Our floor-care range has nothing that cleans hard floors by itself while the owner is out. We want a slim, round, bagless robot vacuum cleaner to sell through appliance chains.

1. Volume is 200,000 a year. Factory cost should be at most 60 euros with battery, without dock and remote control.
2. The body is at most 350 mm across (soft bristles may reach further) and passes under furniture that stands 90 mm clear. Mass is at most 4 kg.
3. It picks up dust, crumbs and hair, also along skirting boards. It holds at least 0.2 litres and is emptied without tools and without handling the filter.
4. Ratings are 14.4 V, 15 W and 2.5 hours on one charge. It recharges within 7 hours.
5. It travels at 0.25 m/s or more and crosses flat door strips 5 mm high.
6. It notices furniture that it touches with its front or either flank, and leaves no marks. It stops at stairs, and its wheels stop when it is lifted.
7. It uses our existing dock and remote control, both infrared. The dock gives 19 V and 0.6 A through two sprung contacts, 76 mm apart and 56 mm behind the robot's front edge, which press upward about 10 mm above the floor.
8. It works indoors among dust and hair. Charging must cut off outside 0 to 45 °C even if the software hangs. IEC 60335-2-2 applies.
9. The owner can clear hair from everything that turns on the floor, with a screwdriver at most.
10. We are a household appliance maker with moulding, presswork, machining, board assembly and final assembly. Our suppliers cover castings, forgings, extrusions, turned and sintered parts, springs, wire, tube, rubber, foam, textiles, motors, cells and electronics.

**Design reasoning**

**What the floor asks of it**

1. **Loads.** I budget 3.45 kg, or 34 N. An estimated eighth, 4 N, rests on a front caster, which leaves 15 N on each drive wheel. A 5 mm strip under a 65 mm wheel gives a lever of √(32.5² − 27.5²) = 17.3 mm, so each wheel needs 15 × 0.0173 = 0.26 N m for a moment. I also allow 17 N, half the weight, on the caster when the nose drops off a strip, and 34 N if someone lifts the robot by its bumper.

**Fitting everything under 90 mm**

2. **Round, turning about its centre.** A square body at the 350 mm limit sweeps 495 mm across its corners and jams between chair legs. A round one with both wheels on its centre line turns in its own width. I make it 315 mm across, about 318 over the bumper's rubber, and 80 high.

3. **Touch and infrared steering.** A laser turret only 15 mm tall on this body would reach 95 mm and add to the cost. The robot instead roams and follows walls with infrared pairs, a bumper and drop sensors.

4. **Battery two by two.** Four lithium cells in series give 14.4 V. With 2.6 Ah they hold 37.4 Wh, which is 15 W for 2.5 hours. About 76 mm is free between the caster's well and the brush roller's well. A flat row of four cells would take at least 65 of it and leave the height above unused, although the 65 mm wheels need that height anyway. The 38 × 75 × 38 mm block takes only 38, which leaves room behind it for its socket and lead, and the main board still fits above.

**Driving over strips**

5. **Sprung wheel arms.** Fixed wheels lose the floor as soon as the body is lifted. Each wheel therefore sits on a 50 mm arm that swings 28° and drops it 22 mm. In normal running the arm lies on its upper stop, which fixes the ride height. A 0.8 mm wire spring, stretched 33 mm at 0.31 N/mm, pulls with about 10 N. Its 20 mm lever against 49 mm to the wheel leaves 4 N of tyre pressure when the body is lifted.

6. **Motor and gears.** A 3 W brushed motor at 4,900 rpm drives through four spur stages: 2 × 3 × 3.17 × 3 = 57. The wheel turns at 86 rpm, or 0.29 m/s. Motor torque is 3 W / 513 rad/s = 5.8 mN m, or 0.33 N m at the wheel before losses. I rate it at 0.2 continuous and 0.45 peak, against the 0.26 needed. The 7.9 mm acetal axle runs in a sintered bush. At the root of the flats that drive the wheel, 15 N × 4.3 mm bends it to about 1.8 MPa, and the peak torque twists it to at most 16 × 450 / (π × 6³) = 11 MPa, against about 35 for acetal in shear.

**Getting dirt off the floor and keeping it**

7. **Brushes.** The roller's bristles press 1 mm onto the floor and its blades 0.5 mm. A 6 W motor through 6.7 to 1 turns it at 1,275 rpm; the rated 0.035 N m overcomes 0.035 / 0.021 = 1.7 N of drag. A soft scraper behind it guides dirt into the bin. Two side brushes reach 186 mm from the centre line, 28 past the flank, to serve skirting boards. Each turns at 150 rpm with 0.04 N m, which is 0.5 N at the tips. Actual brush drag is still to be measured.

8. **The fan rides in the bin.** A fan in the body would need a second air seal each time the bin goes home. In the bin it blows straight out of the rear grille, and besides the air inlet only two sprung electrical contacts cross the joint. The 50 mm impeller at 13,000 rpm has a tip speed of 34 m/s, so the ideal pressure limit is 1.2 × 34² = 1.4 kPa.

9. **Emptying through the front.** The dust room is 41.5 × 187 × 32.5 mm up to the filter, or 0.25 litres. Its whole front is a gasketed door, while mesh, foam and pleated filter stay under their own latched lid.

**Feeling furniture and edges**

10. **Floating bumper.** It slides back 3 mm, or 1.2 back and 1.8 across when struck on a flank, because its two side posts run in diamond-shaped windows. Two levers break light beams: both for the nose, one for a flank. They are black acetal, which stops infrared. Four drop sensors look down, and a microswitch beside each arm reports a hanging wheel.

11. **Power and leads.** Wheels and roller have current-limited bridges behind a 6.3 A fuse. Two comparators on the pack's thermistor cut off charging without software. Leads that could do harm if swapped have different plugs. The fan and button leads have loops so that they can be connected before the top closes.

**Making 200,000 a year**

- Housings, wheels and bin: injection-moulded ABS, mostly 2.5 mm walls, with 0.55° draft on tall walls and 1.5° on short ones. Screws form their own threads.
- Gear cases and arms: moulded PA6-GF30, for stiff shaft spacing. Brush hubs: moulded PA6. Sensor window: moulded PC.
- Fifteen gears, both wheel pinions, the bumper levers, and the caster's fork and roller: moulded acetal. The other three pinions are turned and hobbed brass.
- Tyres, roller blades and scraper: TPE moulded onto their carriers, which saves assembly steps.
- Contacts and bumper leaf: progressive stamping. Coil springs: coiled.
- Gaskets, pads and felt: die cut. Bumper rubber and roller cap: pressed EPDM.
- Bought: motors, battery, sensors, switches, bushes, pins, screws, bristles and pleated filter.

**Assembly**

1. Fit contact plates, main switch, drop sensors and caster to the chassis.
2. Screw in the brush and roller drives.
3. Lay the wheel arms in their saddles, screw on the housings, and hook in the springs from above.
4. Fit beam sensors, levers, leaf spring and main board.
5. Build the bin and slide it in. Slide on the bumper and screw its retainer up from below.
6. Close the top, then the side walls.
7. Fit battery, hatch, roller, guard and side brushes.

**Service.** The guard unhooks and the roller draws out 4.2 mm from its socket. The caster roller pulls out with its axle, which bares the one screw that holds the fork. A swivel clipped inside the body would keep its hair until the top came off, so the fork turns on a 7 mm post of the chassis and comes off from below. At peak torque both wheels push with 2 × 0.45 / 0.0325 = 28 N. Against a 10 mm edge, 23.5 mm below the post's root, that bends the post to about 20 MPa, half of what ABS bears. Running into such an edge at full speed is harder on it: 3.45 kg at 0.29 m/s carry 0.15 J, and to stop them with twice that push takes about 5 mm of give. Nothing in the model is made to give that much, so before release the post must be thickened or the fork sprung. Whether it then stands this blow needs an early test. Each side brush has one screw, and the battery hatch two.

**Check against the brief**

- Cost: not costed; the 60 euros must be worked out before release. Brushed motors for wheels and brushes, no turret, moulded gears and thread-forming screws serve it.
- Size: met, about 318 mm across (limit 350) and 80 high (limit 90).
- Mass: met on the 3.45 kg budget (limit 4). An estimate of the pieces is nearer 2 kg, so it must be weighed.
- Pick-up: to be tested. Suction is known only as an ideal limit.
- Capacity and emptying: emptying is met, by hand with the filter left in place. Holding 0.2 litres isn't shown: of the 0.25 up to the filter, only 41.5 × 187 × 11.5 mm, or 0.09, lies below the inlet, whose flap opens into the dust. If a filling test falls short, the inlet must rise or the dust room grow.
- Ratings: 14.4 V is met. The 15 W and 2.5 hours are to be tested: the motors' ratings add up to 20.6 W at the shafts, before losses, so they must run at part load. The 37.5 Wh needed also leaves a new pack no reserve for ageing, so 18650 cells of about 3 Ah must be chosen.
- Recharge: to be tested. 2.6 Ah / 0.5 A is 5.2 hours, and 3 Ah would take 6, plus the final taper.
- Speed: met, 0.29 m/s against 0.25.
- Strips: to be tested. Apart from wheels and caster, the lowest hard point clears 6 mm, and the torque suffices, but the tyres need a friction coefficient of 17.3 / 27.5 = 0.63.
- Touch, marks, stairs and lifting: sensors and a rubber buffer fitted, to be tested. No drop sensor looks behind the wheels, so the robot may back up only over floor that it has just crossed. At full speed the 3 mm travel is used up in 10 ms, so the rubber takes the rest.
- Dock and remote: contact positions met, 76 mm apart, about 56 behind the rubber's front and 9.5 above the floor; infrared docking and remote control to be tested. All four receivers face forward, so one must be added if the remote fails from behind.
- Work among dust and hair, charging cut-off and IEC 60335-2-2: to be tested.
- Hair removal: met for roller, side brushes and the whole caster, with one screwdriver. Missed for the drive wheels, which come apart only once the body is open. Each must slide 6.3 mm off its flats, but its well leaves 1.5, and the bumper's ears stand just outside. Before release, the wheels must be made to come out from below, with a screwdriver at most. How each arm can leave its saddles downward, with its spring and lead, has still to be worked out, and the model doesn't have it yet.

**Trade-offs I accept.** A nose ramp helps on higher sills, but the caster, 12 mm in radius, meets a 10 mm edge almost square, so I don't claim such sills. With the body lifted, only about 4 N presses each tyre down.

**Still open.** Side brush jams are sensed by current alone and, like wheel jams, cut off only by the controller. If that hangs, a stalled motor stays fed, so both need a cut-off without software.

**A risk I don't accept.** A jammed roller may overheat its driver in 45 °C air, and a cut-off in software would fail if the software hangs. A comparator therefore watches the current peaks in the roller's bridge. If they stay above 1.5 A for 2 seconds, a latch holds the bridge off until the main switch is turned off. That is well under the 2.2 A limit, because a hard drag heats the driver too: at 1.5 A it still gets 1.5² / 2.2² = 46% of a full jam's heat. Whether the driver stands those 2 seconds, and a lasting 1.5 A, in 45 °C air needs an early test.

design.py (build123d, millimetres) builds the pieces and their assembly, and ends with product, the parts list, where each made piece names the folder of its shop programs. Its other words: bodies: what moves as one, the first standing still; joins: how the copies of a body hold; joints: a tree, each at 0 in the pose drawn; stops: copies that meet at the end of a range; couples: gears, screws, belts and cables; followers: pushed along until they touch; rolls: how it runs on the floor; springs: their two ends; cables: drawn only; order: each copy with the way it comes from, and how far; show: about six seconds of the product at work; along: threaded on before the wire is fixed; bends: pressed aside as the other moves; limbs: a latch, tab or flap that bends as part of its piece; yearly: how many are made in a year; spec: the ratings, loads, sizes and flows of such a product; drives: what moves each axis; tools: tool points with their payload. Part 1 of 4:

FILE: design.py
"""Slim round robot vacuum. +x is the rear, so it drives toward -x; side -1 is its left."""
import functools
import math

from build123d import *
from build123d.topology import SkipClean


SIDES = (-1, 1)
CUT = Mode.SUBTRACT
KEEP = Mode.INTERSECT
WALL = 2.5
DRAFT, SHORT_DRAFT = 0.55, 1.5  # degrees, on tall walls and on short ones
SHUT_DRAFT = 3.5  # degrees, where the halves of a mould shut on each other
PLAY = 0.3  # between mouldings that pass each other
ROOT_R, SMALL_ROOT_R = 1, 0.6  # inside corners of housing walls and of thin ones
TINY, SMALL, LARGE = 2, 2.2, 2.9  # thread-forming screws
PILOT = {TINY: 1.6, SMALL: 1.75, LARGE: 2.3}
CLEAR = {SMALL: 2.5, LARGE: 3.2}
PRESS = 0.99  # of a steel pin, its hole in plastic
PIN_SEAT = 2.95  # of a knurled 3 mm pin
RUN = 0.2  # plastic running on steel
GATE_ROOM = 0.6  # beyond the end of a journal, for the stub of its gate

# Skin
BODY_R = 157.5
TOP = 80
BELLY_Z = 51.7  # the widest line
BELLY_R = 65  # the side is one arc
SKIRT_Z, SKIRT_LAND = 22, 1.2
RIM_IN = 143.5
RIM_FALL = 2  # degrees, the rim's draft
SEAM = 52  # degrees from the rear to each end of the bin's wall
BUMPER_END, BODY_END = -2.2, 3
JOG, JOG_RISE, JOG_R = 3, (14.3, 20.3), 8  # the gap steps back round the window; rise: above and below the widest line
WINDOW_SPAN = 79.7  # degrees from the nose to the middle of each round end
WINDOW_HALF, BUFFER_HALF = 7.6, 13
WINDOW_T, BUFFER_T, BAND_SINK = 2, 2.9, 0.8
PANEL_HALF, PANEL_Z, PANEL_SINK = 36.3, (38.5, 63.5), 0.8
PANEL_BEVEL, PANEL_CORNER = 68, 8.5
SLOT_H, SLOT_PITCH, SLOT_ROWS = 2.2, 3.7, 5
OPEN_SLOTS = (((19.9, 25.3), (26.5, 33.4)), ((21.7, 29.2), (30.5, 34.8)))  # degrees, in even and odd rows
BLIND_PITCH, BLIND_LENGTH, BLIND_DEPTH = 7.3, 4.3, 0.6
RELEASE_HALF, RELEASE_Z, NOTCH_Z = 21.7, 71, 66
NOTCH_HALF = RELEASE_HALF + PLAY + 0.2

# Top cover
COVER_R = RIM_IN - PLAY
COVER_T = 2.3
FIELD_Z = 78.4
PLATEAU_FRONT, PLATEAU_HALF, PLATEAU_CORNER = -71, 61.5, 32
FLARE_X, FLARE_ANGLE, FLARE_R = 40, 47, 40
PLATEAU_SLOPE = ((15, FIELD_Z - 0.05), (8, 78.65), (3.5, 79.2), (0, TOP))  # out from the edge, height
CREST_R, GUTTER_Z = 129, 74.1
GUTTER_FADE = (97, 125)  # degrees from the nose
GROOVES, GROOVE_X, GROOVE_PITCH = 51, 11.8, 2.58
GROOVE_W, GROOVE_DEPTH = 1.7, 0.7
BUTTON_X, BUTTON_SIZE, BUTTON_TOP = -115.5, (23, 29), 79.2
BUTTON_TRAVEL, BUTTON_PLAY = 0.3, 0.4  # down onto its switch, and up to the cover

# Chassis and upper shell
FLOOR_Z = 10
FLOOR_TOP = FLOOR_Z + WALL
FLOOR_R = 137
DISH_R, DISH_X = 148.6, -8
DECK_TOP = GUTTER_Z - COVER_T
DECK_Z = DECK_TOP - WALL
NOSE_Z, NOSE_SPAN = 50, 45.5
RAMP_FOOT, RAMP_R, RAMP_ANGLE = -122, 213, 25  # a cone under the nose lifts it onto sills
PILLAR_Z = 59.5
SIDE_PILLARS = ((25, 139), (74, 115))
NOSE_PILLAR = (-101, 66)
COVER_BOSSES, COVER_SINK = ((-80, 85), (25, 58), (105, 80)), 0.6
FLOOR_RIBS = ((-29, -2, 10.4, 12.2, 28), (-39, -2, 31.1, 32.9, 28), (-60, -2, 59.1, 60.9, 24), (-20.9, -19.1, -1, 89, 22), (-86, -80, -0.9, 0.9, 28),
              (-31, -27, 84.4, 89, 41), (40, 44.2, 120, 124, 41), (73.1, 74.9, 97, 111.5, 40),
              (24.1, 25.9, 127.5, 135.5, 36), (-114, -104, 65.1, 66.9, 30), (-126, -116, 49.1, 50.9, 30))
SWITCH_AT, SWITCH_Z, SWITCH_WELL, SWITCH_PANEL = (59, -105.9), 14.5, (19, 14), 1.8
DROP_SENSORS, DROP_SEATS = ((-125.5, 29.5), (-50.6, 119)), (16.5, 12)  # in the ramp, and ahead of the wheel
DROP_HOLE, DROP_FLANGE, DROP_CATCH = (3.8, 4.8), (4.8, 1.2), 6.5  # half the opening; half length and thickness; height of the barbs
SNAP_ROOM = 0.2  # under a square barb, so that it always clicks in
CHARGE_PAD = (-103, 38)
BATTERY = (38, 75, 38)  # four 18650 cells, two by two
BATTERY_X, HATCH_SCREW_Y, HATCH_Z = -59.5, 47.5, 15
BAY_TOP, PLUG_POCKET = 51.5, (-30, 9.5)  # the pocket's rear wall and half its width
BATTERY_Z, BATTERY_PAD_T = BAY_TOP - BATTERY[2], 3
HATCH_FLOOR = BATTERY_Z - 2
BOARD_T = 1.6
MAIN_X, MAIN_SIZE, MAIN_Z = -60, (70, 116), 58
MAIN_HOLES = [(x, y) for x in (-15.5, 16.5) for y in (-33, 33)]
PROP_Z = MAIN_Z + BOARD_T + 0.83 * SMALL + PLAY  # just above the heads of the main board's screws
KEY_SIZE, KEY_HOLE_Y, KEY_Z = (18, 46), 18.5, 67

# Bumper
BUMP, SWAY = 3, (1.2, 1.8)  # struck on the nose it goes straight back; struck on a flank, back and across
RETAINER_Z, RETAINER_R, RETAINER_SINK = 20.5, (141, 147.5), 0.9
FEELER_Z, FEELER_SPAN = 15, 46  # a lip of the retainer meets what the ramp can't climb
LEDGE_R, LEDGE_SPANS, SHELF_HALF = 144.5, ((-36, -28.5), (-22.5, 22.5), (28.5, 36)), 88  # spans: degrees from the nose
PAD_Z, PAD_T, RIDGE = 26, 2.2, (4.4, 5.2)  # a ridge on each pad takes the screw: width, height
EAR_Z = PAD_Z - WALL - 0.02  # the pads lie on the ears
GUIDE, GUIDE_D = (-20, 136.5), 5.35
RETAINER_SCREW = (-129.8, 62)
LEAF_Z, LEAF_SCREW_Y, LEAF_SCREW_DEPTH = 44, 5.5, 6.7
LEAF_SIZE, LEAF_ROOT, LEAF_ANGLE = (0.4, 8), 10.5, 6
EYES, RECEIVERS = (-62, -31, 0, 31, 62), (-54, -13.5, 13.5, 54)  # degrees from the nose
EYE_BOARD_Z, EYE_BOARD_R, EYE_BOARD_SPAN = 57.6, (141.2, 153.4), 66
EYE_SCREWS, EYE_SCREW_R = (-46, -9, 9, 46), 145
LEVER_PIVOT, LEVER_TIP_ANGLE, LEVER_WINDOW, LEVER_Z = (-114, 50), 33.5, (23.5, 37), 33  # degrees from the nose
LEVER_PEG, LEVER_POST, LEVER_PEG_D, LEVER_SPRING_Z = (-121.5, 47), (-121.5, 21), 2.6, 39
BEAM_AT, BEAM_Z, BEAM_EAR, VANE_Y = (-96, 54), 22, 10, 57.4

# Wheels
WHEEL_D, WHEEL_W, TRACK = 65, 16, 234
RIM_D, TREAD_BLOCKS = 56, 24
ARM_L, ARM_TILT, ARM_SWING, ARM_R = 50, 11, 28, 15.8
ARM_Y, ARM_JOINT, ARM_W = 91.5, 9, 16.5
PIVOT_X = -ARM_L * math.cos(math.radians(ARM_TILT))
PIVOT_Z = WHEEL_D / 2 + ARM_L * math.sin(math.radians(ARM_TILT))
ARM_SCREWS = ((-9.5, 0), (36, 14.6), (36, -14.6))
COLLAR_D, COLLAR_L = 28, 10.5
WELL_X, WELL_Y = (-44, 38.5), (90.5, 126.5)
SADDLE_Y = (110.5, 113.5)
HOUSING_SCREWS = ((46, 122), (-29, 82.5), DROP_SENSORS[1])  # the last is beside the arm's outer journal, which carries the wheel's load
HOUSING_TOP, HOUSING_ROOF, SHELF_T = 68.8, 2.2, 3.6
SPRING_Y, SPRING_Z, SPRING_X = 99, 62, (-56.5, 30.5)  # x: the faces that its loops bear on
HORN_T, POST_T = 3, 2
LIFT_SWITCH, LIFT_SWITCH_HOLES, LIFT_SWITCH_SWING = (-40, 75.5, 61), 6.5, 13

# Gear stages from the motor outward: module, teeth of pinion and wheel
WHEEL_STAGES = ((0.6, 10, 20), (0.5, 12, 36), (0.6, 12, 38), (0.7, 12, 36))
BRUSH_STAGES = ((0.5, 9, 50), (0.5, 9, 50))
ROLLER_STAGES = ((0.5, 12, 30), (0.6, 12, 30), (0.6, 30, 32))
SHIFT, BACKLASH = 0.35, 0.12

# Side brushes
BRUSH_AT, BRUSH_R, BRUSH_POSE = (-69, 106), 80, 66
TUFTS, TUFT_Z, TUFT_FAN = 3, 8.2, 19
BRUSH_LINE, BRUSH_CASE_R, BRUSH_CASE_TOP = 58, 14.8, 26.5
BRUSH_EAR, BRUSH_CASE_SCREW = (-12.8, 15.3), (-10.8, 0)
HUB_WELL_R, HUB_WELL_Z, BRUSH_PILOT = 14.6, 12, 11.2  # the hub turns in a recess of the floor

# Roller
ROLLER_X, ROLLER_Y, ROLLER_Z, ROLLER_POSE = 18, (-73.5, 67.5), 20, 40
BRISTLE_R, BLADE_R, ROLLER_WELL_R = ROLLER_Z + 1, ROLLER_Z + 0.5, 22.5  # bristles and blades are pressed onto the floor
ROLLER_LINE, ROLLER_CASE_Y, ROLLER_CASE_W = 128, 70.5, 14.5
ROLLER_CASE_SCREWS = ((-9.5, 0), (32, 10.6), (32, -10.6))
ROLLER_EARS = ((-27, 74.5, 50), (34.5, 74.5, 36))
TANG = (7, 3)
CAP, CAP_Y, ROLLER_DRAW = (12, 8), -74.5, 4.2  # the roller is drawn so far out of its socket
GUARD_Z, GUARD_HOOKS, HOOK_Z, HOOK_W = 7.5, ((-12, 45), (34.5, 84)), 20, 6
SCRAPER_ROOT, SCRAPER_ANGLE, SCRAPER_T = (38.9, 12), 62, 1
LIP_Z, LIP_ANGLE, LIP_LAND = GUARD_Z - SCRAPER_T, 40, 0.25  # the scraper's free lip lies flat enough to slide, and not dig in
SCRAPER_KEY_X, SCRAPER_KEYS, SCRAPER_KEY_PITCH, SCRAPER_HEEL = 43.2, 9, 14.5, 46

# Caster
CASTER_X, CASTER_TRAIL, CASTER_D, CASTER_W = -106, 6, 24, 14
CASTER_WELL_R, CASTER_WELL_Z, CASTER_SOCKET_Z = 20.4, 33.5, 39
CASTER_POST, CASTER_WASHER = (7, 27.8), (3.2, 9, 0.8)  # the fork turns on this post (width, height of its end), held by a screw from below

# Bin
BIN_X, BIN_HALF, BAY_X, BIN_DRAW = 43, 96, 41, 160
TUB_X = BIN_X + WALL  # the door closes the tub's whole front
BIN_TOP = 58
TUB_Z = BIN_TOP - WALL
MOUTH_HALF, MOUTH_Z = 62, (24, 37)
PARTITION_X = 87
BIN_SCREWS, BIN_TAB_Z, DECK_SCREW = ((126, 50), (102, 83)), 34, (55, 78)
FILTER_X, FILTER_HALF, FILTER_Z, FILTER_TOP = (56.5, 83), 59, 45, BIN_TOP + 1.1
INLET_GASKET_T, LID_GASKET_T, LID_GASKET_Z = 3.5, 1.5, BIN_TOP - 1  # squeezed by about a third
FAN_X, FAN_D, FAN_EYE, FAN_VANES = 121, 50, 22, 9
FAN_PLATE_Z, FAN_MOUNT_R, FAN_MOUNTS = 42, 36, (90, 228, 312)
LID_HINGE, LID_HALF, LID_TOP, LID_SWING = (50, 63), 68, 68.6, 100
LID_CATCH_X, LID_CATCH_Y, LID_CATCH_Z, LID_CATCH_T, LID_CATCH_SWING = 91, (22, 30), 66.6, 1.1, 7
LID_CATCH_SLOT = 1.3  # under the barb
LID_BARB, LID_RAMP = 0.7, 30  # the barb's reach; degrees, the slope of the lid's rib under it
DOOR_SWING, DOOR_GASKET_T, DOOR_GROOVE = 90, 1.5, 1
DOOR_CATCH_Y, DOOR_CATCH_Z, DOOR_CATCH_L, DOOR_CATCH_T, DOOR_CATCH_SWING = 90.7, (17, 23), 10, 1.3, 5
RELEASE_HINGE, RELEASE_ARM_Y, RELEASE_SWING = (119, 63), (18, 21.5), 7
RELEASE_SPRING_X, TONGUE_Z, HOOK_X = 140.3, 66.6, 140.6
BIN_PAD, CONTACT_X, CONTACT_Z = (101, 86), 73.5, 65.5
PLATE_SIZE, PLATE_LEG = (18, 14, 0.5), 5


# Sketches and features that many pieces share
def sin(degrees):
    return math.sin(math.radians(degrees))


def cos(degrees):
    return math.cos(math.radians(degrees))


def tan(degrees):
    return math.tan(math.radians(degrees))


def polar(radius, angle, centre=(0, 0)):
    return centre[0] + radius * cos(angle), centre[1] + radius * sin(angle)


def both(*spots):
    """Each spot on the left, then on the right."""
    return [(x, side * y) for x, y in spots for side in SIDES]


def rect(x0, x1, y0, y1, corner=0):
    with BuildSketch() as sketch:
        with Locations(((x0 + x1) / 2, (y0 + y1) / 2)):
            Rectangle(abs(x1 - x0), abs(y1 - y0))
        if corner:
            fillet(sketch.vertices(), corner)
    return sketch.sketch


def disc(d, *spots):
    with BuildSketch() as sketch:
        with Locations(*(spots or [(0, 0)])):
            Circle(d / 2)
    return sketch.sketch


def poly(*points):
    area = sum(a[0] * b[1] - a[1] * b[0] for a, b in zip(points, points[1:] + points[:1]))
    with BuildSketch() as sketch:
        Polygon(*(points if area > 0 else points[::-1]), align=None)
    return sketch.sketch


def link(a, ra, b, rb):
    """Two circles and the tangents between them."""
    way = math.degrees(math.atan2(b[1] - a[1], b[0] - a[0]))
    turn = math.degrees(math.acos((ra - rb) / math.dist(a, b)))
    with BuildSketch() as sketch:
        with BuildLine():
            ThreePointArc(polar(ra, way + turn, a), polar(ra, way + 180, a), polar(ra, way - turn, a))
            Line(polar(ra, way - turn, a), polar(rb, way - turn, b))
            ThreePointArc(polar(rb, way - turn, b), polar(rb, way, b), polar(rb, way + turn, b))
            Line(polar(rb, way + turn, b), polar(ra, way + turn, a))
        make_face()
    return sketch.sketch


def sector(r0, r1, start, end, centre=(0, 0)):
    """Part of a ring."""
    with BuildSketch() as sketch:
        with BuildLine():
            for r in (r0, r1):
                ThreePointArc(*[polar(r, a, centre) for a in (start, (start + end) / 2, end)])
            for a in (start, end):
                Line(polar(r0, a, centre), polar(r1, a, centre))
        make_face()
    return sketch.sketch


def flatted(d, across):
    """A shaft or bore with two flats."""
    return disc(d) & rect(-d, d, -across / 2, across / 2)


def twin(sketch):
    """A sketch on the right and its mirror image on the left."""
    return sketch + sketch.mirror(Plane.XZ)


ALONG_X = Plane.YZ  # sketch in y and z, heights are x
ALONG_Y = Plane.XZ  # sketch in x and z, heights are -y


def prism(sketch, start, end, taper=DRAFT, plane=Plane.XY):
    """The sketch extruded from one height to another, narrowing by the taper as it goes."""
    way = (0, 0, math.copysign(1, end - start))
    solids = []
    for face in sketch.faces():
        solid = Solid.extrude(face, (0, 0, end - start))
        sides = [side for side in solid.faces() if abs(side.normal_at().Z) < 0.5]
        solids.append(solid.draft(sides, Plane((0, 0, 0), z_dir=way), taper) if taper else solid)
    return Part([plane.offset(start) * solid for solid in solids])


def pad(sketch, start, end, mode=Mode.ADD, taper=DRAFT, plane=Plane.XY):
    add(prism(sketch, start, end, taper, plane), mode=mode)


def cut(sketch, start, end, taper=DRAFT, plane=Plane.XY):
    pad(sketch, start, end, CUT, taper, plane)


def at_height(edges, *heights):
    return [edge for z in heights for edge in edges.filter_by_position(Axis.Z, z - 0.01, z + 0.01)]


def inside_corners(part, shortest, reach=5):
    """The edges, longer than shortest, along which two faces meet in a sharp inside corner and run on for reach."""
    met, corners = {}, ShapeList()
    for face in part.faces():
        for edge in face.edges().filter_by(lambda edge: edge.length > shortest):
            other, middle = met.setdefault(edge, face), edge.position_at(0.5)
            a, b = face.normal_at(middle), other.normal_at(middle)
            if a.cross(b).dot(edge.tangent_at(0.5)) < -sin(60):
                along_face, along_other = b - a * a.dot(b), a - b * a.dot(b)
                if face.distance_to(middle + along_face * reach) < 1 and other.distance_to(middle + along_other * reach) < 1:
                    corners.append(edge)
    return corners


def turned(*profile):
    """A solid of revolution about z through points (radius, height)."""
    with BuildPart() as body:
        revolve(Plane.XZ * poly(*profile), Axis.Z)
    return body.part


def boss(spots, d, root, tip, mode=Mode.ADD, taper=DRAFT):
    """Round posts, d across at the tip."""
    post = turned((0, root), (d / 2 + abs(tip - root) * tan(taper), root), (d / 2, tip), (0, tip))
    with Locations(*spots):
        add(post, mode=mode)


def hole(spots, d, mouth, end, lead=0.3, plane=Plane.XY, taper=0):
    """Holes with a lead-in at the mouth; a tapered one is d across halfway down."""
    way, more = math.copysign(lead, end - mouth), abs(end - mouth) * tan(taper) / 2
    pin = turned((0, mouth), *([(d / 2 + more + lead, mouth)] if lead else []), (d / 2 + more, mouth + way), (d / 2 - more, end), (0, end))
    add([plane * Pos(*spot) * pin for spot in spots], mode=CUT)


def tower(spots, top, screw, depth, d=6.5):
    """Screw posts that stand on the floor, cored from below up to the pilot hole."""
    boss(spots, d, FLOOR_TOP - 1, top)
    if top - depth > FLOOR_TOP + 4:
        boss(spots, d - 3.2, FLOOR_Z - 1, top - depth - 1.5, CUT)
    hole(spots, PILOT[screw], top, top - depth)


def pillar(spots, top):
    """Hollow posts up which a screw goes from below."""
    with BuildPart() as posts:
        boss(spots, 9.4, FLOOR_TOP - 1, top)
        add(under_dish(), mode=CUT)
    add(posts.part)
    boss(spots, 6.2, FLOOR_Z - 1, top - WALL, CUT)
    hole(spots, CLEAR[LARGE], top - WALL, top)


def tab(y0, y1, z0, z1, root, seat, tip):
    """A plate that stands out along x with draft, z0 to z1 thick where x is seat."""
    more = abs(root - seat) * tan(DRAFT)
    return prism(rect(y0, y1, z0 - more, z1 + more), root, tip, plane=ALONG_X)


def strip(thickness, radius, runs, angles):
    """Section of bent sheet. Its underside starts at the origin along +x; straight runs alternate with bends, up if positive."""
    at, way = (0, 0), 0
    with BuildSketch() as sketch:
        for run, angle in zip(runs, (*angles, 0)):
            end = polar(run, way, at)
            add(poly(at, end, polar(thickness, way + 90, end), polar(thickness, way + 90, at)))
            if angle:
                reach, turn = (radius + thickness, 90) if angle > 0 else (radius, -90)
                centre = polar(reach, way + turn, end)
                add(sector(radius, radius + thickness, *sorted((way - turn, way - turn + angle)), centre))
                at, way = polar(reach, way - turn + angle, centre), way + angle
    return sketch.sketch


def handed(make):
    """Gives a right-hand piece its mirror image for side -1."""
    right = functools.cache(make)

    @functools.wraps(make)
    def either(side=1):
        return right() if side > 0 else mirrored(right())
    return either


def mirrored(part):
    with BuildPart() as left:
        add(part)
        mirror(about=Plane.XZ, mode=Mode.REPLACE)
    return left.part


# The skin
def skin_r(z, inset=0):
    return BODY_R - BELLY_R + math.sqrt((BELLY_R - inset) ** 2 - (z - BELLY_Z) ** 2)


def skin_point(rise, inset=0):
    return skin_r(BELLY_Z + rise, inset), BELLY_Z + rise


def barrel_section(inset, low=FLOOR_Z, high=TOP + 8):
    with BuildSketch() as sketch:
        with BuildLine():
            ThreePointArc(*[(skin_r(z, inset), z) for z in (low, BELLY_Z, high)])
            Polyline((skin_r(high, inset), high), (0, high), (0, low), (skin_r(low, inset), low))
        make_face()
    return sketch.sketch


def spun(section, start=0, arc=360):
    """A section in radius and height, turned about the robot's middle."""
    with BuildPart() as body:
        revolve(Rot(0, 0, start) * (Plane.XZ * section), Axis.Z, arc)
    return body.part


@functools.cache
def barrel(inset, seam=90):
    """All that lies deeper than inset under the side of the body."""
    return spun(barrel_section(inset), seam)


def skin_section():
    """Side and top rim, common to bumper, side walls and the bin's wall."""
    fall = (BODY_R - RIM_IN) * tan(RIM_FALL)
    with BuildSketch() as sketch:
        add(barrel_section(0))
        add(poly((RIM_IN, TOP), (RIM_IN, SKIRT_Z + 3), (skin_r(SKIRT_Z) - SKIRT_LAND - 0.2, SKIRT_Z), (BODY_R + 1, SKIRT_Z),
                 (BODY_R + 1, TOP - fall)), mode=KEEP)
        add(barrel_section(WALL) & poly((0, 0), (BODY_R, 0), (BODY_R, TOP - WALL - fall), (RIM_IN, TOP - WALL), (0, TOP - WALL)), mode=CUT)
        fillet(sketch.vertices().filter_by_position(Axis.Y, TOP - WALL - fall, TOP - WALL - 0.1), WALL / 2)  # inside, under the rim
    return sketch.sketch


def behind_gap(x):
    """Side view of what lies behind an edge of the bumper's gap."""
    near, far = JOG_RISE
    with BuildSketch() as sketch:
        add(poly((x, 0), (200, 0), (200, 100), (x, 100), (x, BELLY_Z + far), (x + JOG, BELLY_Z + near), (x + JOG, BELLY_Z - near), (x, BELLY_Z - far)))
        fillet(sketch.vertices().filter_by_position(Axis.Y, SKIRT_Z, TOP), JOG_R)
    return sketch.sketch


def band(upper):
    """A section above the widest line, carried round the front, mirrored below it and closed by two round ends."""
    level = Plane((0, BELLY_Z, 0), z_dir=(0, 1, 0))
    with BuildPart() as body:
        for face in (upper + upper.mirror(level)).faces():
            add(spun(face, 180 - WINDOW_SPAN, 2 * WINDOW_SPAN))
        for side in SIDES:
            angle = 180 - side * WINDOW_SPAN
            spoke = Axis((0, 0, BELLY_Z), (*polar(side, angle), 0))
            revolve(Rot(0, 0, angle) * (Plane.XZ * upper), spoke, 180)
    return body.part


def layer(low, high, inner, outer, lean=0):
    """Section between two heights above the widest line and two depths under the skin; its top edge leans out."""
    with BuildSketch() as sketch:
        with BuildLine():
            ThreePointArc(*[skin_point(rise, inner) for rise in (low, (low + high) / 2, high)])
            ThreePointArc(*[skin_point(rise, outer) for rise in (low, (low + high) / 2, high + lean)])
            Line(skin_point(low, inner), skin_point(low, outer))
            Line(skin_point(high, inner), skin_point(high + lean, outer))
        make_face()
    return sketch.sketch


def eye_screws():
    return [polar(EYE_SCREW_R, 180 + angle) for angle in EYE_SCREWS]


def retainer_screws():
    return both(RETAINER_SCREW, GUIDE)


BUMPER_PULL = 0.7  # degrees above the horizontal, which gives the rim its draft


def bumper_pad(y0, y1, z, root, tip, screw):
    """A shelf and the ridge for its screw. They are flat below and have all their draft on top; their sizes hold at the screw."""
    x, y = screw
    half = RIDGE[0] / 2 + (x - root) * tan(DRAFT)
    with BuildPart() as shelf:
        for thick, start, end in ((PAD_T, y0, y1), (RIDGE[1], y - half, y + half)):
            top = lambda along: z + thick + (x - along) * tan(2 * BUMPER_PULL)
            side_view = poly((root - 1, z), (tip + 1, z), (tip + 1, top(tip + 1)), (root - 1, top(root - 1)))
            add(prism(side_view, -200, 200, 0, ALONG_Y) & prism(rect(start, end, 0, TOP), root, tip, plane=ALONG_X))
    return shelf.part


@functools.cache
def make_bumper():
    with BuildPart() as fittings:
        for side in SIDES:
            add(bumper_pad(-side, side * SHELF_HALF, PAD_Z, -BODY_R, -100, (RETAINER_SCREW[0], side * RETAINER_SCREW[1])))
        for x, y in eye_screws():
            add(bumper_pad(y - 5.5, y + 5.5, EYE_BOARD_Z, x - 21, x + 16, (x, y)))
            cut(rect(y - 3.2, y + 3.2, SKIRT_Z, PAD_Z + RIDGE[1]), x + 16, x - 3.4, plane=ALONG_X)  # for the driver
        cut(disc(2 * RETAINER_R[0]), 0, TOP, 0)
        for side in SIDES:
            add(bumper_pad(side * (GUIDE[1] - 4.5), side * BODY_R, PAD_Z, -79, GUIDE[0] + 10, (GUIDE[0], side * GUIDE[1])))
        add(barrel(WALL - 0.5, 0), mode=KEEP)
    with BuildPart() as bumper:
        add(spun(skin_section(), 85, 190))
        cut(behind_gap(BUMPER_END), -200, 200, 0, ALONG_Y)
        add(band(layer(0, BUFFER_HALF + 0.1, BAND_SINK, -1, 0.5)), mode=CUT)  # seat of window and buffer
        for angles, half in ((EYES, 2.7), (RECEIVERS, 2)):  # ports behind the window
            for angle in angles:
                edges = [r * sin(angle + a) for r in (BODY_R - WALL, BODY_R) for a in (-half, half)]  # open on both faces of the wall
                y0, y1 = min(edges), max(edges)
                x = -BODY_R * cos(angle)
                cut(rect(y0, y1, BELLY_Z - 2, BELLY_Z + 5.5, 1.5), x - 10, x + 16, plane=ALONG_X)
        add(fittings.part)
        hole(retainer_screws(), PILOT[SMALL], PAD_Z - 0.1, PAD_Z + RIDGE[1] + 1)
        hole(eye_screws(), PILOT[SMALL], EYE_BOARD_Z - 0.1, EYE_BOARD_Z + RIDGE[1] + 1)
    return bumper.part


def make_window():
    with BuildPart() as window:
        add(band(layer(0, WINDOW_HALF - 0.1, BAND_SINK, BAND_SINK - WINDOW_T, -0.2)))
    return window.part


GATE_RELIEF = (12, 0.9, 1.2)  # in the back of the buffer, for the stub of the window's gate: width, height, depth


def gate_relief():
    width, height, depth = GATE_RELIEF
    edge = BELLY_Z - WINDOW_HALF
    back = -skin_r(edge, BAND_SINK)
    return prism(rect(-width / 2, width / 2, edge - height, edge + 0.4), back + 2, back - depth, 3, ALONG_X)


def make_buffer():
    low, high, crown = WINDOW_HALF, BUFFER_HALF, BAND_SINK - BUFFER_T
    with BuildSketch() as bead:
        with BuildLine():
            ThreePointArc(*[skin_point(rise, BAND_SINK) for rise in (low, (low + high) / 2, high)])
            Polyline(skin_point(high, BAND_SINK), skin_point(high, crown), skin_point(low, crown), skin_point(low, BAND_SINK))
        make_face()
        fillet(bead.vertices().sort_by(Axis.X)[-2:], 1.8)
    with BuildPart() as buffer:
        add(band(bead.sketch))
        add(gate_relief(), mode=CUT)
    return buffer.part


SIDE_WALL_MIDDLE = (SEAM + 90) / 2 - 1


@handed
def make_side_wall():
    with BuildPart() as tabs:  # clamped under the upper shell's screws
        for spot in SIDE_PILLARS:
            seat = Vector(*spot).rotate(Axis.Z, -SIDE_WALL_MIDDLE)
            add(Rot(0, 0, SIDE_WALL_MIDDLE) * tab(seat.Y - 6, seat.Y + 6, PILLAR_Z, PILLAR_Z + WALL, BODY_R, seat.X, seat.X - 5))
        add(barrel(WALL - 0.5, 180), mode=KEEP)
    with BuildPart() as wall:
        add(spun(skin_section(), SEAM + 0.1, 40))
        pad(behind_gap(BODY_END), -200, 0, KEEP, 0, ALONG_Y)
        add(tabs.part)
        hole(SIDE_PILLARS, CLEAR[LARGE], PILLAR_Z - 1, PILLAR_Z + 4, 0)
    return wall.part


def grille_slots(spans):
    """Rear view of the five rows of slots; spans holds the angles of even and of odd rows."""
    middle = sum(PANEL_Z) / 2
    with BuildSketch() as sketch:
        for row in range(SLOT_ROWS):
            for start, end in spans[row % 2]:
                y0, y1 = BODY_R * sin(start), BODY_R * sin(end)
                with Locations(((y0 + y1) / 2, middle + (row - SLOT_ROWS // 2) * SLOT_PITCH)):
                    SlotOverall(abs(y1 - y0), SLOT_H)
    return sketch.sketch


def grille_panel():
    """The sunk field round the slots, with bevelled edges and round corners."""
    low, high = PANEL_Z
    outer, inner = BODY_R + 0.2, BODY_R - 2.4
    more, less = ((r - skin_r(high)) * tan(PANEL_BEVEL) for r in (outer, inner))
    turn = PANEL_HALF - math.degrees(PANEL_CORNER / BODY_R)
    with BuildPart() as panel:
        sections = []
        for r, out in ((outer, more), (inner, less)):
            corner = PANEL_CORNER - more + out
            end = rect(-2 * corner, corner, low - out, high + out, corner) & rect(0, BODY_R, 0, TOP)
            sections.append(ALONG_X.rotated((0, 0, turn)).offset(r) * end)
        loft(sections, ruled=True)
        mirror(about=Plane.XZ)
        add(spun(poly((inner, low - less), (outer, low - more), (outer, high + more), (inner, high + less)), -turn, 2 * turn))
        add(barrel(PANEL_SINK), mode=CUT)
    return panel.part


def make_bin_wall():
    blind = [[(k * BLIND_PITCH / 2 - BLIND_LENGTH / 2, k * BLIND_PITCH / 2 + BLIND_LENGTH / 2) for k in range(-last, last + 1, 2)] for last in (4, 5)]
    with BuildPart() as dents:
        pad(grille_slots(blind), 135, BODY_R + 1, taper=0, plane=ALONG_X)
        add(barrel(PANEL_SINK + BLIND_DEPTH), mode=CUT)
    with BuildPart() as tabs:
        for x, y in both(*BIN_SCREWS):
            add(tab(y - 6, y + 6, BIN_TAB_Z, BIN_TAB_Z + WALL, BODY_R, x, x - 5))
        add(barrel(WALL - 0.5), mode=KEEP)
    vents = grille_slots([[(s * a, s * b) for a, b in row for s in SIDES] for row in OPEN_SLOTS])
    with BuildPart() as wall:
        add(spun(skin_section(), 0.1 - SEAM, 2 * SEAM - 0.2))
        cut(rect(-NOTCH_HALF, NOTCH_HALF, NOTCH_Z, TOP + 10, 4), BODY_R, 135, plane=ALONG_X)
        add(tabs.part)
        hole(both(*BIN_SCREWS), CLEAR[LARGE], BIN_TAB_Z - 1, BIN_TAB_Z + 4, 0)
        add(grille_panel(), mode=CUT)
        with SkipClean():
            add([*dents.solids(), *prism(vents, 115, BODY_R, 0, ALONG_X).solids()], mode=CUT, clean=False)
    return wall.part


def plateau_outline(out):
    """Edge of the raised middle, moved outward; it runs on past the rim."""
    half, front = PLATEAU_HALF + out, PLATEAU_FRONT - out
    knee = (FLARE_X - out * tan(FLARE_ANGLE / 2), half)
    far = (200, half + (200 - knee[0]) * tan(FLARE_ANGLE))
    with BuildSketch() as sketch:
        add(poly((front, half), knee, far, (far[0], -far[1]), (knee[0], -half), (front, -half)))
        fillet(sketch.vertices().group_by(Axis.X)[1], FLARE_R - out)
        fillet(sketch.vertices().group_by(Axis.X)[0], PLATEAU_CORNER + out)
    return sketch.sketch


@functools.cache
def gutter():
    """The trough behind the bumper, which fades out toward the bin."""
    sections = []
    for angle in range(-126, 127, 7):
        t = min(max((abs(angle) - GUTTER_FADE[0]) / (GUTTER_FADE[1] - GUTTER_FADE[0]), 0), 1)
        depth = (FIELD_Z + 0.15 - GUTTER_Z) * (1 - t * t * (3 - 2 * t)) + 0.02
        top = FIELD_Z + 0.17
        with BuildSketch(Plane.XZ.rotated((0, 0, 180 + angle))) as section:
            with BuildLine():
                Bezier((CREST_R - 1, top), (CREST_R + 6, top), (CREST_R + 2, top - depth), (CREST_R + 7, top - depth),
                       (CREST_R + 11, top - depth), (RIM_IN + 4, top - depth))
                Polyline((RIM_IN + 4, top - depth), (RIM_IN + 4, top + 0.4), (CREST_R - 1, top + 0.4), (CREST_R - 1, top))
            make_face()
        sections.append(section.sketch)
    with BuildPart() as trough:
        loft(sections)
    return trough.part


@functools.cache
def cover_form(radius):
    """The top surface, solid below."""
    with BuildPart() as form:
        pad(disc(500), 50, FIELD_Z, taper=0)
        add(gutter(), mode=CUT)
        loft([Pos(0, 0, z) * plateau_outline(out) for out, z in PLATEAU_SLOPE], ruled=True)
        pad(disc(2 * radius), 40, TOP + 5, KEEP, 0)
    return form.part


def plateau_half(x):
    """Half the plateau's width, along its flank."""
    start = FLARE_X - FLARE_R * tan(FLARE_ANGLE / 2)
    if x > start + FLARE_R * sin(FLARE_ANGLE):
        return PLATEAU_HALF + (x - FLARE_X) * tan(FLARE_ANGLE)
    return PLATEAU_HALF + FLARE_R - math.sqrt(FLARE_R ** 2 - max(x - start, 0) ** 2)


def groove(index):
    """One groove: straight at the front, concentric at the rim, running out at the plateau's edge."""
    x0 = GROOVE_X + index * GROOVE_PITCH
    bend = max(index, 0.01) / (GROOVES - 1) / (GROOVE_X + (GROOVES - 1) * GROOVE_PITCH)
    at = lambda s: (x0 - (1 - math.cos(s * bend)) / bend, math.sin(s * bend) / bend)
    length = next(s / 4 for s in range(800) if at(s / 4)[1] > plateau_half(at(s / 4)[0])) - 0.6
    sections = []
    for s, rise in ((-length, 1), (10 - length, 0), (length - 10, 0), (length, 1)):
        plane = Plane((*at(s), TOP + rise * (GROOVE_DEPTH + 0.02)), (math.cos(s * bend), math.sin(s * bend), 0), (math.sin(s * bend), -math.cos(s * bend), 0))
        sections.append(plane * poly((0, -GROOVE_DEPTH), (0.6 * GROOVE_W, 0.2 * GROOVE_DEPTH), (-0.6 * GROOVE_W, 0.2 * GROOVE_DEPTH)))
    with BuildPart() as cutter:
        loft(sections[:2], ruled=True)
        loft(sections[2:], ruled=True)
        if index:
            revolve(sections[1], Axis((x0 - 1 / bend, 0, 0), (0, 0, 1)), math.degrees(2 * (length - 10) * bend))
        else:
            loft(sections[1:3], ruled=True)
    return cutter.part


def button_outline(more=0):
    """Four bowed sides with round corners."""
    a, b = (size / 2 + more for size in BUTTON_SIZE)
    with BuildSketch() as sketch:
        with BuildLine():
            for s in SIDES:
                ThreePointArc((s * (a - 1.7), 1.7 - b), (s * a, 0), (s * (a - 1.7), b - 1.7))
                ThreePointArc((1.7 - a, s * (b - 1.7)), (0, s * b), (a - 1.7, s * (b - 1.7)))
        make_face()
        fillet(sketch.vertices(), 6.5 + more)
    return sketch.sketch


@functools.cache
def make_top_cover():
    with BuildPart() as cover:
        add(cover_form(BODY_R))
        add([groove(index) for index in range(GROOVES)], mode=CUT)
        add(Pos(0, 0, -COVER_T) * cover_form(BODY_R + 10), mode=CUT)
        pad(disc(2 * COVER_R), 55, TOP + 5, KEEP, 0)
        cut(Pos(BUTTON_X, 0) * button_outline(PLAY), DECK_Z, TOP, 0)
        boss(both(*COVER_BOSSES), 4.6, FIELD_Z - 0.5, DECK_TOP)
        hole(both(*COVER_BOSSES), PILOT[SMALL], DECK_TOP, DECK_TOP + 5.2)
    return cover.part


BUTTON_GUIDES, BUTTON_FLANGE = ((0, -8.5), (0, 8.5)), 1.2
BUTTON_Z = FIELD_Z - COVER_T - BUTTON_PLAY - BUTTON_FLANGE


def make_button():
    under = BUTTON_Z + BUTTON_FLANGE
    with BuildPart() as button:
        pad(button_outline(), under, BUTTON_TOP, taper=1)
        fillet(button.faces().sort_by(Axis.Z)[-1].edges(), 0.6)
        pad(rect(-7, 7, -16, 16, 1), BUTTON_Z, under, taper=0)  # flange under the cover
        pad(button_outline(), BUTTON_Z, under, taper=0)
        cut(button_outline(-1.6), BUTTON_Z, BUTTON_TOP - 2.2, 1)
        boss([(0, 0)], 2, BUTTON_TOP - 1, KEY_Z + 5)  # stem on the switch
        boss(BUTTON_GUIDES, 2, BUTTON_TOP - 1, DECK_Z)
    return button.part


def make_release():
    hinge_x, hinge_z = RELEASE_HINGE
    inner, outer = RELEASE_ARM_Y
    with BuildPart() as release:
        add(spun(skin_section(), -12, 24))
        pad(rect(-RELEASE_HALF, RELEASE_HALF, RELEASE_Z, TOP + 10, 3), 135, BODY_R, KEEP, 0, ALONG_X)
        web = poly((RIM_IN - 0.15, TONGUE_Z), (RIM_IN + 2.1, TONGUE_Z), (RIM_IN + 2.3, TOP - 1.5), (RIM_IN + 0.02, TOP - 1.5))
        add(spun(web, -12, 24) & prism(rect(130, 160, 0.3 - RELEASE_HALF, RELEASE_HALF - 0.3), TOP, BIN_TOP))
        pad(disc(2 * RIM_IN + 3) & rect(HOOK_X - 4, 160, -outer + 0.5, outer - 0.5), TONGUE_Z, LID_TOP, taper=0)
        for side in SIDES:
            arm = poly((hinge_x - 8, BIN_TOP), (hinge_x - 6, BIN_TOP), (hinge_x - 2, BIN_TOP + 1.8), (hinge_x + 4, BIN_TOP + 1.8),
                       (HOOK_X - 3, TONGUE_Z - 1.5), (HOOK_X, TONGUE_Z), (HOOK_X, LID_TOP), (hinge_x + 6, LID_TOP), (hinge_x - 8, hinge_z + 2))
            add(prism(arm, -side * (inner - 1), -side * (outer + 1), 0, ALONG_Y) & prism(rect(100, 160, side * inner, side * outer), LID_TOP, BIN_TOP - 1))
        pad(poly((HOOK_X - 4, LID_TOP), (HOOK_X, LID_TOP), (HOOK_X, DECK_Z + 1.5), (HOOK_X - 1.2, DECK_Z + 1.5)), -6, 6, taper=0, plane=ALONG_Y)
        boss([(RELEASE_SPRING_X, 0)], 4.2, TONGUE_Z, TONGUE_Z - 1.5)
        for side in SIDES:
            hole([RELEASE_HINGE], 2 + RUN, side * outer, side * (inner - 1), 0, ALONG_Y)
    return release.part


# Chassis, upper shell and what guards the underside
def dish(inset=0):
    """The underside, solid, with its sloping edge."""
    slant = inset * math.sqrt(2)
    return turned((0, FLOOR_Z + inset), (FLOOR_R + inset - slant, FLOOR_Z + inset),
                  (DISH_R - slant + inset, SKIRT_Z - PLAY + inset), (0, SKIRT_Z - PLAY + inset))


def dish_room():
    """The inside of the underside, with a round corner between floor and slope."""
    room = dish(WALL).solid()
    return room.fillet(WALL, at_height(room.edges().filter_by(GeomType.CIRCLE), FLOOR_TOP))


def under_dish():
    """What lies below the underside, and a little way into its wall."""
    return prism(disc(400), 0, SKIRT_Z - 1, 0) - dish(0.6)


def under_ramp(inset=0):
    """What lies below the ramp, or below a face so deep in its wall."""
    foot, reach = RAMP_R - inset * tan(RAMP_ANGLE / 2), 30
    cone = poly((foot - 2, FLOOR_Z + inset - 2 * tan(RAMP_ANGLE)), (foot + reach, FLOOR_Z + inset + reach * tan(RAMP_ANGLE)),
                (foot + reach, 0), (foot - 2, 0))
    return Pos(RAMP_FOOT + RAMP_R, 0, 0) * spun(cone, 145, 70)


def drop_pocket(x, y, more=0):
    """The recess in which a drop sensor lies clear of the floor."""
    a, b = DROP_FLANGE[0] + PLAY + more, DROP_HOLE[1] + more
    return twin(rect(x - a, x + a, y - b, y + b))


def guide_window():
    """The bumper's boss rests in the front corner, and slides along a flank when the bumper is struck from the side."""
    x, y = GUIDE
    with BuildSketch() as window:
        add(poly((x + RUN, y), (x + SWAY[0], y - SWAY[1]), (x + BUMP - RUN, y), (x + SWAY[0], y + SWAY[1])))
        offset(amount=GUIDE_D / 2 + RUN + 0.075)
    return window.sketch


def roller_well(more):
    """The tunnel over the roller, open below and toward the bin."""
    r = ROLLER_WELL_R + more
    with BuildSketch() as section:
        with BuildLine():
            ThreePointArc(*[polar(r, a, (ROLLER_X, ROLLER_Z)) for a in (178.5, 130, 80)])
            Polyline(polar(r, 80, (ROLLER_X, ROLLER_Z)), (BAY_X + 1, MOUTH_Z[1] + 2 + more), (BAY_X + 1, FLOOR_Z - 1),
                     (ROLLER_X - r - 0.3, FLOOR_Z - 1), polar(r, 178.5, (ROLLER_X, ROLLER_Z)))
        make_face()
    ends = rect(-20, BAY_X - (0 if more else 1.4), ROLLER_Y[0] - ROLLER_DRAW - 0.6 - 0.85 * more, ROLLER_Y[1] + 0.8 + 0.8 * more)
    return prism(section.sketch, -90, 90, 0, ALONG_Y) & prism(ends, FLOOR_Z if more else FLOOR_Z - 1, 50)


def mouth_way():
    """From the roller's well through the front wall of the bay."""
    return prism(rect(BAY_X - 6, BAY_X + 2, -MOUTH_HALF - 1.5, MOUTH_HALF + 1.5), FLOOR_Z - 1, MOUTH_Z[1] + 2.2)


def caster_well(more):
    r = CASTER_WELL_R + more
    return (disc(2 * r, (CASTER_X, 0)) + rect(-150, CASTER_X, -r, r)) & disc(2 * (FLOOR_R - WALL + more * 0.8))


def plug_pocket(more):
    """Room behind the battery for its socket and lead."""
    x, y = PLUG_POCKET
    return rect(BATTERY_X, x + more, -y - more, y + more, 2)


def hatch_outline(more=0):
    x, y = BATTERY[0] / 2 + 3.5 + more, BATTERY[1] / 2 + 3.5 + more
    ears = rect(BATTERY_X - 7 - more, BATTERY_X + 7 + more, -HATCH_SCREW_Y - 6 - more, HATCH_SCREW_Y + 6 + more, 3)
    return rect(BATTERY_X - x, BATTERY_X + x, -y, y, 2) + ears + plug_pocket(2.8 + more)


def battery_bay(more):
    x, y = BATTERY[0] / 2 + 0.7 + more, BATTERY[1] / 2 + 0.8 + more
    return rect(BATTERY_X - x, BATTERY_X + x, -y, y, 1.5 + more) + plug_pocket(more)


def plate_slots(x, y):
    """Two slots for the legs of a contact plate."""
    half = PLATE_SIZE[0] / 2
    return rect(x - half - 0.1, x - half + 1.1, y - 2.7, y + 2.7) + rect(x + half - 1.1, x + half + 0.1, y - 2.7, y + 2.7)


def main_screws():
    return [(MAIN_X + x, y) for x, y in MAIN_HOLES]


def shell_screws():
    return both(NOSE_PILLAR, *SIDE_PILLARS)


def lower_stop_z():
    """Height of the ledge on which the hanging arm lies."""
    angle = ARM_TILT + ARM_SWING
    return PIVOT_Z - (WELL_X[0] - PIVOT_X) * tan(angle) - ARM_R / cos(angle)

@functools.cache
def make_chassis():
    (well_front, well_rear), (well_in, well_out) = WELL_X, WELL_Y
    side_y = well_out + WALL
    with BuildPart() as tail:
        add(dish())
        add(dish_room(), mode=CUT)
        pad(twin(sector(DISH_R - 3.2, DISH_R - 0.9, 41, 86)), SKIRT_Z - 1.2, SKIRT_Z + 2, taper=0)  # lip inside the side walls
        pad(twin(sector(DISH_R - 5.4, DISH_R - 3.4, 86.6, 92.4)), SKIRT_Z - 3, LEAF_Z)  # lap behind the bumper's gap
        pad(rect(DISH_X, 200, -200, 200), 0, 50, KEEP, 0)
    with BuildPart() as nose:
        pad(sector(FLOOR_R - 2.8, FLOOR_R, 180 - NOSE_SPAN, 180 + NOSE_SPAN), FLOOR_TOP, NOSE_Z)
        cut(twin(sector(FLOOR_R - 6, FLOOR_R + 3, 180 - LEVER_WINDOW[1], 180 - LEVER_WINDOW[0])), NOSE_Z + 1, LEVER_Z - 1)  # the levers pass here
        for start, end in LEDGE_SPANS:  # the bumper lies on this ledge
            pad(sector(FLOOR_R - 1.5, LEDGE_R, 180 + start, 180 + end), EAR_Z, EAR_Z + WALL, taper=0)
            pad(sector(FLOOR_R - 1.5, FLOOR_R + 0.2, 180 + start, 180 + end), EAR_Z, FLOOR_Z)
        add(under_ramp(WALL) & prism(disc(2 * FLOOR_R - 2), FLOOR_Z + 1, EAR_Z, 0))
    with BuildPart() as chassis:
        pad(disc(2 * FLOOR_R) & rect(-200, DISH_X + 1, -side_y, side_y), FLOOR_Z, FLOOR_TOP, taper=0)
        add(tail.part)
        add(nose.part)
        # bay of the bin
        bay = rect(BAY_X - WALL, 120, -BIN_HALF - 2.7, BIN_HALF + 2.7) - rect(BAY_X, 130, -BIN_HALF + 0.1, BIN_HALF - 0.1)
        add(prism(bay & disc(2 * DISH_R - 4), FLOOR_Z + 1, TUB_Z - 0.02) - under_dish())  # the bin's rails lie on it
        pad(rect(BAY_X - 2, BAY_X - 0.5, -87, -77), TUB_Z - 1, BIN_TOP + 2.3)  # keeps the main switch's leads above the bin
        cut(rect(BAY_X + 0.02, 200, -BIN_HALF + 0.05, BIN_HALF - 0.05), FLOOR_Z - 1, SKIRT_Z + 5, 0)
        for x0, x1, y0, y1, top in FLOOR_RIBS:
            pad(twin(rect(x0, x1, y0, y1)), FLOOR_TOP - 0.1, top)
        # roller's well, seat of its cap and slot of its gearbox
        add(roller_well(WALL))
        pad(rect(ROLLER_X - 8.7, ROLLER_X + 8.7, -well_in + 1, ROLLER_Y[0] - 1), FLOOR_Z, ROLLER_Z + CAP[0] / 2 + WALL)
        add(roller_well(0), mode=CUT)
        add(mouth_way(), mode=CUT)
        cut(rect(ROLLER_X - 6.3, ROLLER_X + 6.3, -well_in + 3, ROLLER_Y[0]), FLOOR_Z - 1, ROLLER_Z + CAP[0] / 2 + 0.1)
        cut(rect(ROLLER_X - 4.6, ROLLER_X + 4.6, ROLLER_Y[1], ROLLER_CASE_Y + 1), FLOOR_Z - 1, ROLLER_Z + 4.6)
        cut(rect(ROLLER_X - 12, ROLLER_X + 12, ROLLER_CASE_Y - 0.15, ROLLER_CASE_Y + ROLLER_CASE_W + PLAY), FLOOR_Z, FLOOR_TOP, 0)
        for x, y, z in ROLLER_EARS:
            tower([(x, y)], z, LARGE, 8, 6)
        (front_x, y, _), (rear_x, _, z) = ROLLER_EARS
        pad(rect(rear_x + 1.8, BAY_X - 1, y - 2, y + 2), FLOOR_TOP - 1, z - 1)
        pad(rect(rear_x - 2.5, rear_x + 2.5, ROLLER_CASE_Y - 1.2, y - 1.7), FLOOR_TOP - 1, z - 0.5)
        pad(rect(front_x - 3, front_x + 1, y + 1.9, HOUSING_SCREWS[1][1] - 1.9), FLOOR_TOP - 1, PIVOT_Z - 1)
        for x, y in GUARD_HOOKS:
            pad(twin(rect(x - 3.4, x + 3.4, y + 0.1, y + 2.2)), FLOOR_TOP - 1, HOOK_Z)
            cut(twin(rect(x - 3.4, x + 3.4, y - 3, y + 0.1)), FLOOR_Z, FLOOR_TOP + 0.1, 0)
        # wheel wells, with the saddles of the arms' pivots
        walls = poly((PIVOT_X - 10.5, well_in - WALL), (well_rear + WALL, well_in - WALL), (well_rear + WALL, side_y),
                     (well_front - WALL, side_y), (well_front - WALL, SADDLE_Y[1]), (PIVOT_X - 4.6, SADDLE_Y[1]),
                     (PIVOT_X - 4.6, SADDLE_Y[0]), (well_front, SADDLE_Y[0]), (well_front, well_out), (well_rear, well_out),
                     (well_rear, well_in), (PIVOT_X - 10.5, well_in))
        cut(twin(rect(well_front, well_rear, well_in, well_out) - rect(20, 45, 80, ARM_Y + ARM_W) - rect(WHEEL_D / 2 + 2, 45, 80, 130)), FLOOR_Z, FLOOR_TOP, 0)
        cut(twin(rect(well_rear - 1, well_rear + WALL + PLAY, well_in - WALL - PLAY, side_y)), TUB_Z, PIVOT_Z)
        pad(twin(walls), FLOOR_TOP, PIVOT_Z)
        pad(twin(rect(well_front - WALL, well_front, well_in - 1, SADDLE_Y[0] + 1)), FLOOR_TOP, lower_stop_z())
        for side in SIDES:
            hole([(PIVOT_X, PIVOT_Z)], COLLAR_D + RUN, side * (well_in + 0.5), side * (well_in - 3), 0, ALONG_Y)
            hole([(PIVOT_X, PIVOT_Z)], 4 + RUN, side * (SADDLE_Y[0] - 1), side * (SADDLE_Y[1] + 1), 0, ALONG_Y)
        tower(both(*HOUSING_SCREWS[:2]), PIVOT_Z, LARGE, 8, 6)
        x, y = HOUSING_SCREWS[2]  # this boss hangs on the wall, and is cored through the drop sensor's opening
        pad(twin(link((x, y), 3.1, (well_front - 3.6, y), 3.1)), PIVOT_Z - 9.5, PIVOT_Z)
        pad(twin(rect(x + 3.8, well_front - 1, y - 4.55, y + 4.55)), FLOOR_TOP, PIVOT_Z - 9, taper=0)
        hole(both((x, y)), PILOT[LARGE], PIVOT_Z, PIVOT_Z - 8)
        post_x, half = SPRING_X[1], POST_T / 2 + (SPRING_Z - FLOOR_TOP) * tan(DRAFT)  # a buttress anchors each wheel spring
        post = poly((21, FLOOR_Z), (well_rear + 0.6, FLOOR_Z), (well_rear + 0.6, PIVOT_Z), (well_rear - 1, PIVOT_Z), (well_rear - 1.2, SPRING_Z - 9),
                    (post_x + 0.05, SPRING_Z - 3), (post_x - 0.05, SPRING_Z + 4), (post_x - 3.8, SPRING_Z + 4), (post_x - 4, SPRING_Z - 4), (21.4, PIVOT_Z))
        add(prism(post, -200, 200, 0, ALONG_Y) & prism(twin(rect(10, 50, SPRING_Y - half, SPRING_Y + half)), FLOOR_TOP, TOP))
        # caster's well and the seat of the leaf spring
        pad(caster_well(WALL), FLOOR_Z + 1, CASTER_WELL_Z + WALL)
        cut(caster_well(0), FLOOR_Z - 1, CASTER_WELL_Z)
        boss([(CASTER_X, 0)], 6.5, CASTER_WELL_Z + 1, CASTER_SOCKET_Z)
        boss([(CASTER_X, 0)], CASTER_POST[0], CASTER_WELL_Z + 1, CASTER_POST[1])
        hole([(CASTER_X, 0)], PILOT[LARGE], CASTER_POST[1], CASTER_SOCKET_Z - 2)
        pad(rect(-FLOOR_R - (LEAF_Z - PAD_Z) * tan(DRAFT), -FLOOR_R + 2, -LEAF_ROOT, LEAF_ROOT), PAD_Z - 1, NOSE_Z - 0.5)
        pad(rect(-FLOOR_R + 1.5, -FLOOR_R + 4.3, -LEAF_ROOT, LEAF_ROOT), CASTER_WELL_Z + 1, NOSE_Z - 0.5)
        pad(twin(rect(-FLOOR_R + 4, -FLOOR_R + LEAF_SCREW_DEPTH + 1, LEAF_SCREW_Y - 2.3, LEAF_SCREW_Y + 2.3)), CASTER_WELL_Z + 1, LEAF_Z + 2.4)
        hole([(s * LEAF_SCREW_Y, LEAF_Z) for s in SIDES], PILOT[SMALL], -FLOOR_R - 0.1, -FLOOR_R + LEAF_SCREW_DEPTH, plane=ALONG_X)
        # battery's bay, with the posts of the main board on its roof
        pad(hatch_outline(WALL), FLOOR_Z + 1, HATCH_Z + WALL)
        pad(battery_bay(WALL), HATCH_Z + 1, BAY_TOP + WALL)
        boss(both((BATTERY_X, HATCH_SCREW_Y)), 6, HATCH_Z + 1, HATCH_Z + 8)
        cut(hatch_outline(PLAY), FLOOR_Z - 1, HATCH_Z)
        cut(battery_bay(0), HATCH_Z - 1, BAY_TOP)
        hole(both((BATTERY_X, HATCH_SCREW_Y)), PILOT[LARGE], HATCH_Z, HATCH_Z + 9)
        cut(rect(PLUG_POCKET[0] - 10, PLUG_POCKET[0] - 1, -6, 6, 2), BAY_TOP - 1, BAY_TOP + 3, 0)  # the battery's lead
        boss(main_screws(), 5, BAY_TOP + 1, MAIN_Z)
        hole(main_screws(), PILOT[SMALL], MAIN_Z, MAIN_Z - 5.5)
        # side brush drives
        boss(both(BRUSH_AT), 2 * (HUB_WELL_R + WALL), FLOOR_TOP - 1, HUB_WELL_Z + WALL)
        boss(both(BRUSH_AT), 2 * HUB_WELL_R, FLOOR_Z - 1, HUB_WELL_Z, CUT, SHORT_DRAFT)
        hole(both(BRUSH_AT), BRUSH_PILOT + PLAY, HUB_WELL_Z + WALL, HUB_WELL_Z)
        tower(brush_screws(), BRUSH_CASE_TOP - 8, SMALL, 7, 5)
        # bumper's ears, levers and beam sensors
        pad(twin(rect(well_front, GUIDE[0] + 11, side_y - 1.5, BODY_R) & disc(2 * LEDGE_R)), EAR_Z, EAR_Z + WALL, taper=0)
        pad(twin(rect(well_front, GUIDE[0] + 11, side_y - 1.5, side_y + 0.2)), EAR_Z, FLOOR_Z)
        cut(twin(guide_window()), EAR_Z - 1, EAR_Z + 4, 0)
        boss(both(LEVER_PIVOT), 7, FLOOR_TOP - 1, LEVER_Z)
        boss(both(LEVER_PIVOT), 5, LEVER_Z, LEVER_Z + 6.3)
        boss(both(LEVER_PIVOT), 3.4, FLOOR_Z - 1, LEVER_Z - 2.5, CUT)
        hole(both(LEVER_PIVOT), PILOT[SMALL], LEVER_Z + 6.3, LEVER_Z - 0.5)
        boss(both(LEVER_POST), LEVER_PEG_D, CASTER_WELL_Z + 1, LEVER_SPRING_Z + 4)
        x, y = BEAM_AT
        pad(twin(rect(x - 1, x + 1, y - 4.8, y + 4.8)), FLOOR_TOP - 1, BEAM_Z + 2.5)  # a fork that clocks the sensor
        cut(twin(rect(x - 2, x + 2, y - 3.1, y + 3.1)), BEAM_Z + 2.5, BEAM_Z)
        pad(twin(rect(x - 5, x + BEAM_EAR, y - 1.1, y + 1.1)), FLOOR_TOP - 1, BEAM_Z)
        tower(both((x + BEAM_EAR, y)), BEAM_Z, SMALL, 6, 5)
        pillar(shell_screws(), PILLAR_Z)
        # openings in the floor
        a, b = DROP_HOLE
        for (x, y), seat in zip(DROP_SENSORS, DROP_SEATS):
            pad(drop_pocket(x, y, WALL) & disc(2 * FLOOR_R - 1.5) - twin(rect(well_front - 1, 0, 0, BODY_R)), FLOOR_Z + 1, seat + WALL)
            pad(twin(rect(x - 2.5, x + 2.5, y - b - WALL + 0.2, y + b + 1.8)), seat + 1, seat + DROP_CATCH - SNAP_ROOM)  # the barbs catch on these
            cut(drop_pocket(x, y, 0.1), FLOOR_Z - 1, seat)
            cut(twin(rect(x - a, x + a, y - b, y + b)), seat, seat + DROP_CATCH, 0)
        add(under_ramp(), mode=CUT)
        cut(twin(plate_slots(*CHARGE_PAD)), FLOOR_Z, FLOOR_TOP, 0)
        (x, y), (a, b) = SWITCH_AT, (size / 2 for size in SWITCH_WELL)  # the main switch lies in a well, out of reach of sills
        pad(rect(x - a - WALL, x + a + WALL, y - b - WALL, -BIN_HALF - 1.5, 2), FLOOR_TOP - 0.5, SWITCH_Z + SWITCH_PANEL)
        cut(rect(x - a, x + a, y - b, y + b, 2), FLOOR_Z, SWITCH_Z, SHORT_DRAFT)
        cut(rect(x - 6.85, x + 6.85, y - 4.25, y + 4.25), SWITCH_Z, SWITCH_Z + WALL, 0)  # cut-out of a 15 x 10.5 rocker switch
        # round corners: at the feet of walls, ribs and posts, under ledges and roofs, and where tall walls meet
        corners = inside_corners(chassis.part, 12)
        feet = at_height(corners, FLOOR_TOP, HATCH_Z + WALL, EAR_Z, BAY_TOP)
        roof = at_height(corners.filter_by_position(Axis.X, 2 * WALL - FLOOR_R, 0), CASTER_WELL_Z)
        tall = inside_corners(chassis.part, 25, 13).filter_by(lambda edge: edge.bounding_box().size.Z > 10)
        fillet([*feet, *roof, *tall], ROOT_R)
        in_bin_bay = lambda edge: edge.center().X > BAY_X - 2 and abs(edge.center().Y) < BIN_HALF + 1
        fillet([edge for edge in inside_corners(chassis.part, 20) if not in_bin_bay(edge)], SMALL_ROOT_R)
        for shortest, reach in ((8, 5), (5, 9)):  # the short feet of ribs and posts
            fillet([edge for edge in at_height(inside_corners(chassis.part, shortest, reach), FLOOR_TOP) if not in_bin_bay(edge)], SMALL_ROOT_R)
    return chassis.part


def key_screws():
    return both((BUTTON_X, KEY_HOLE_Y))
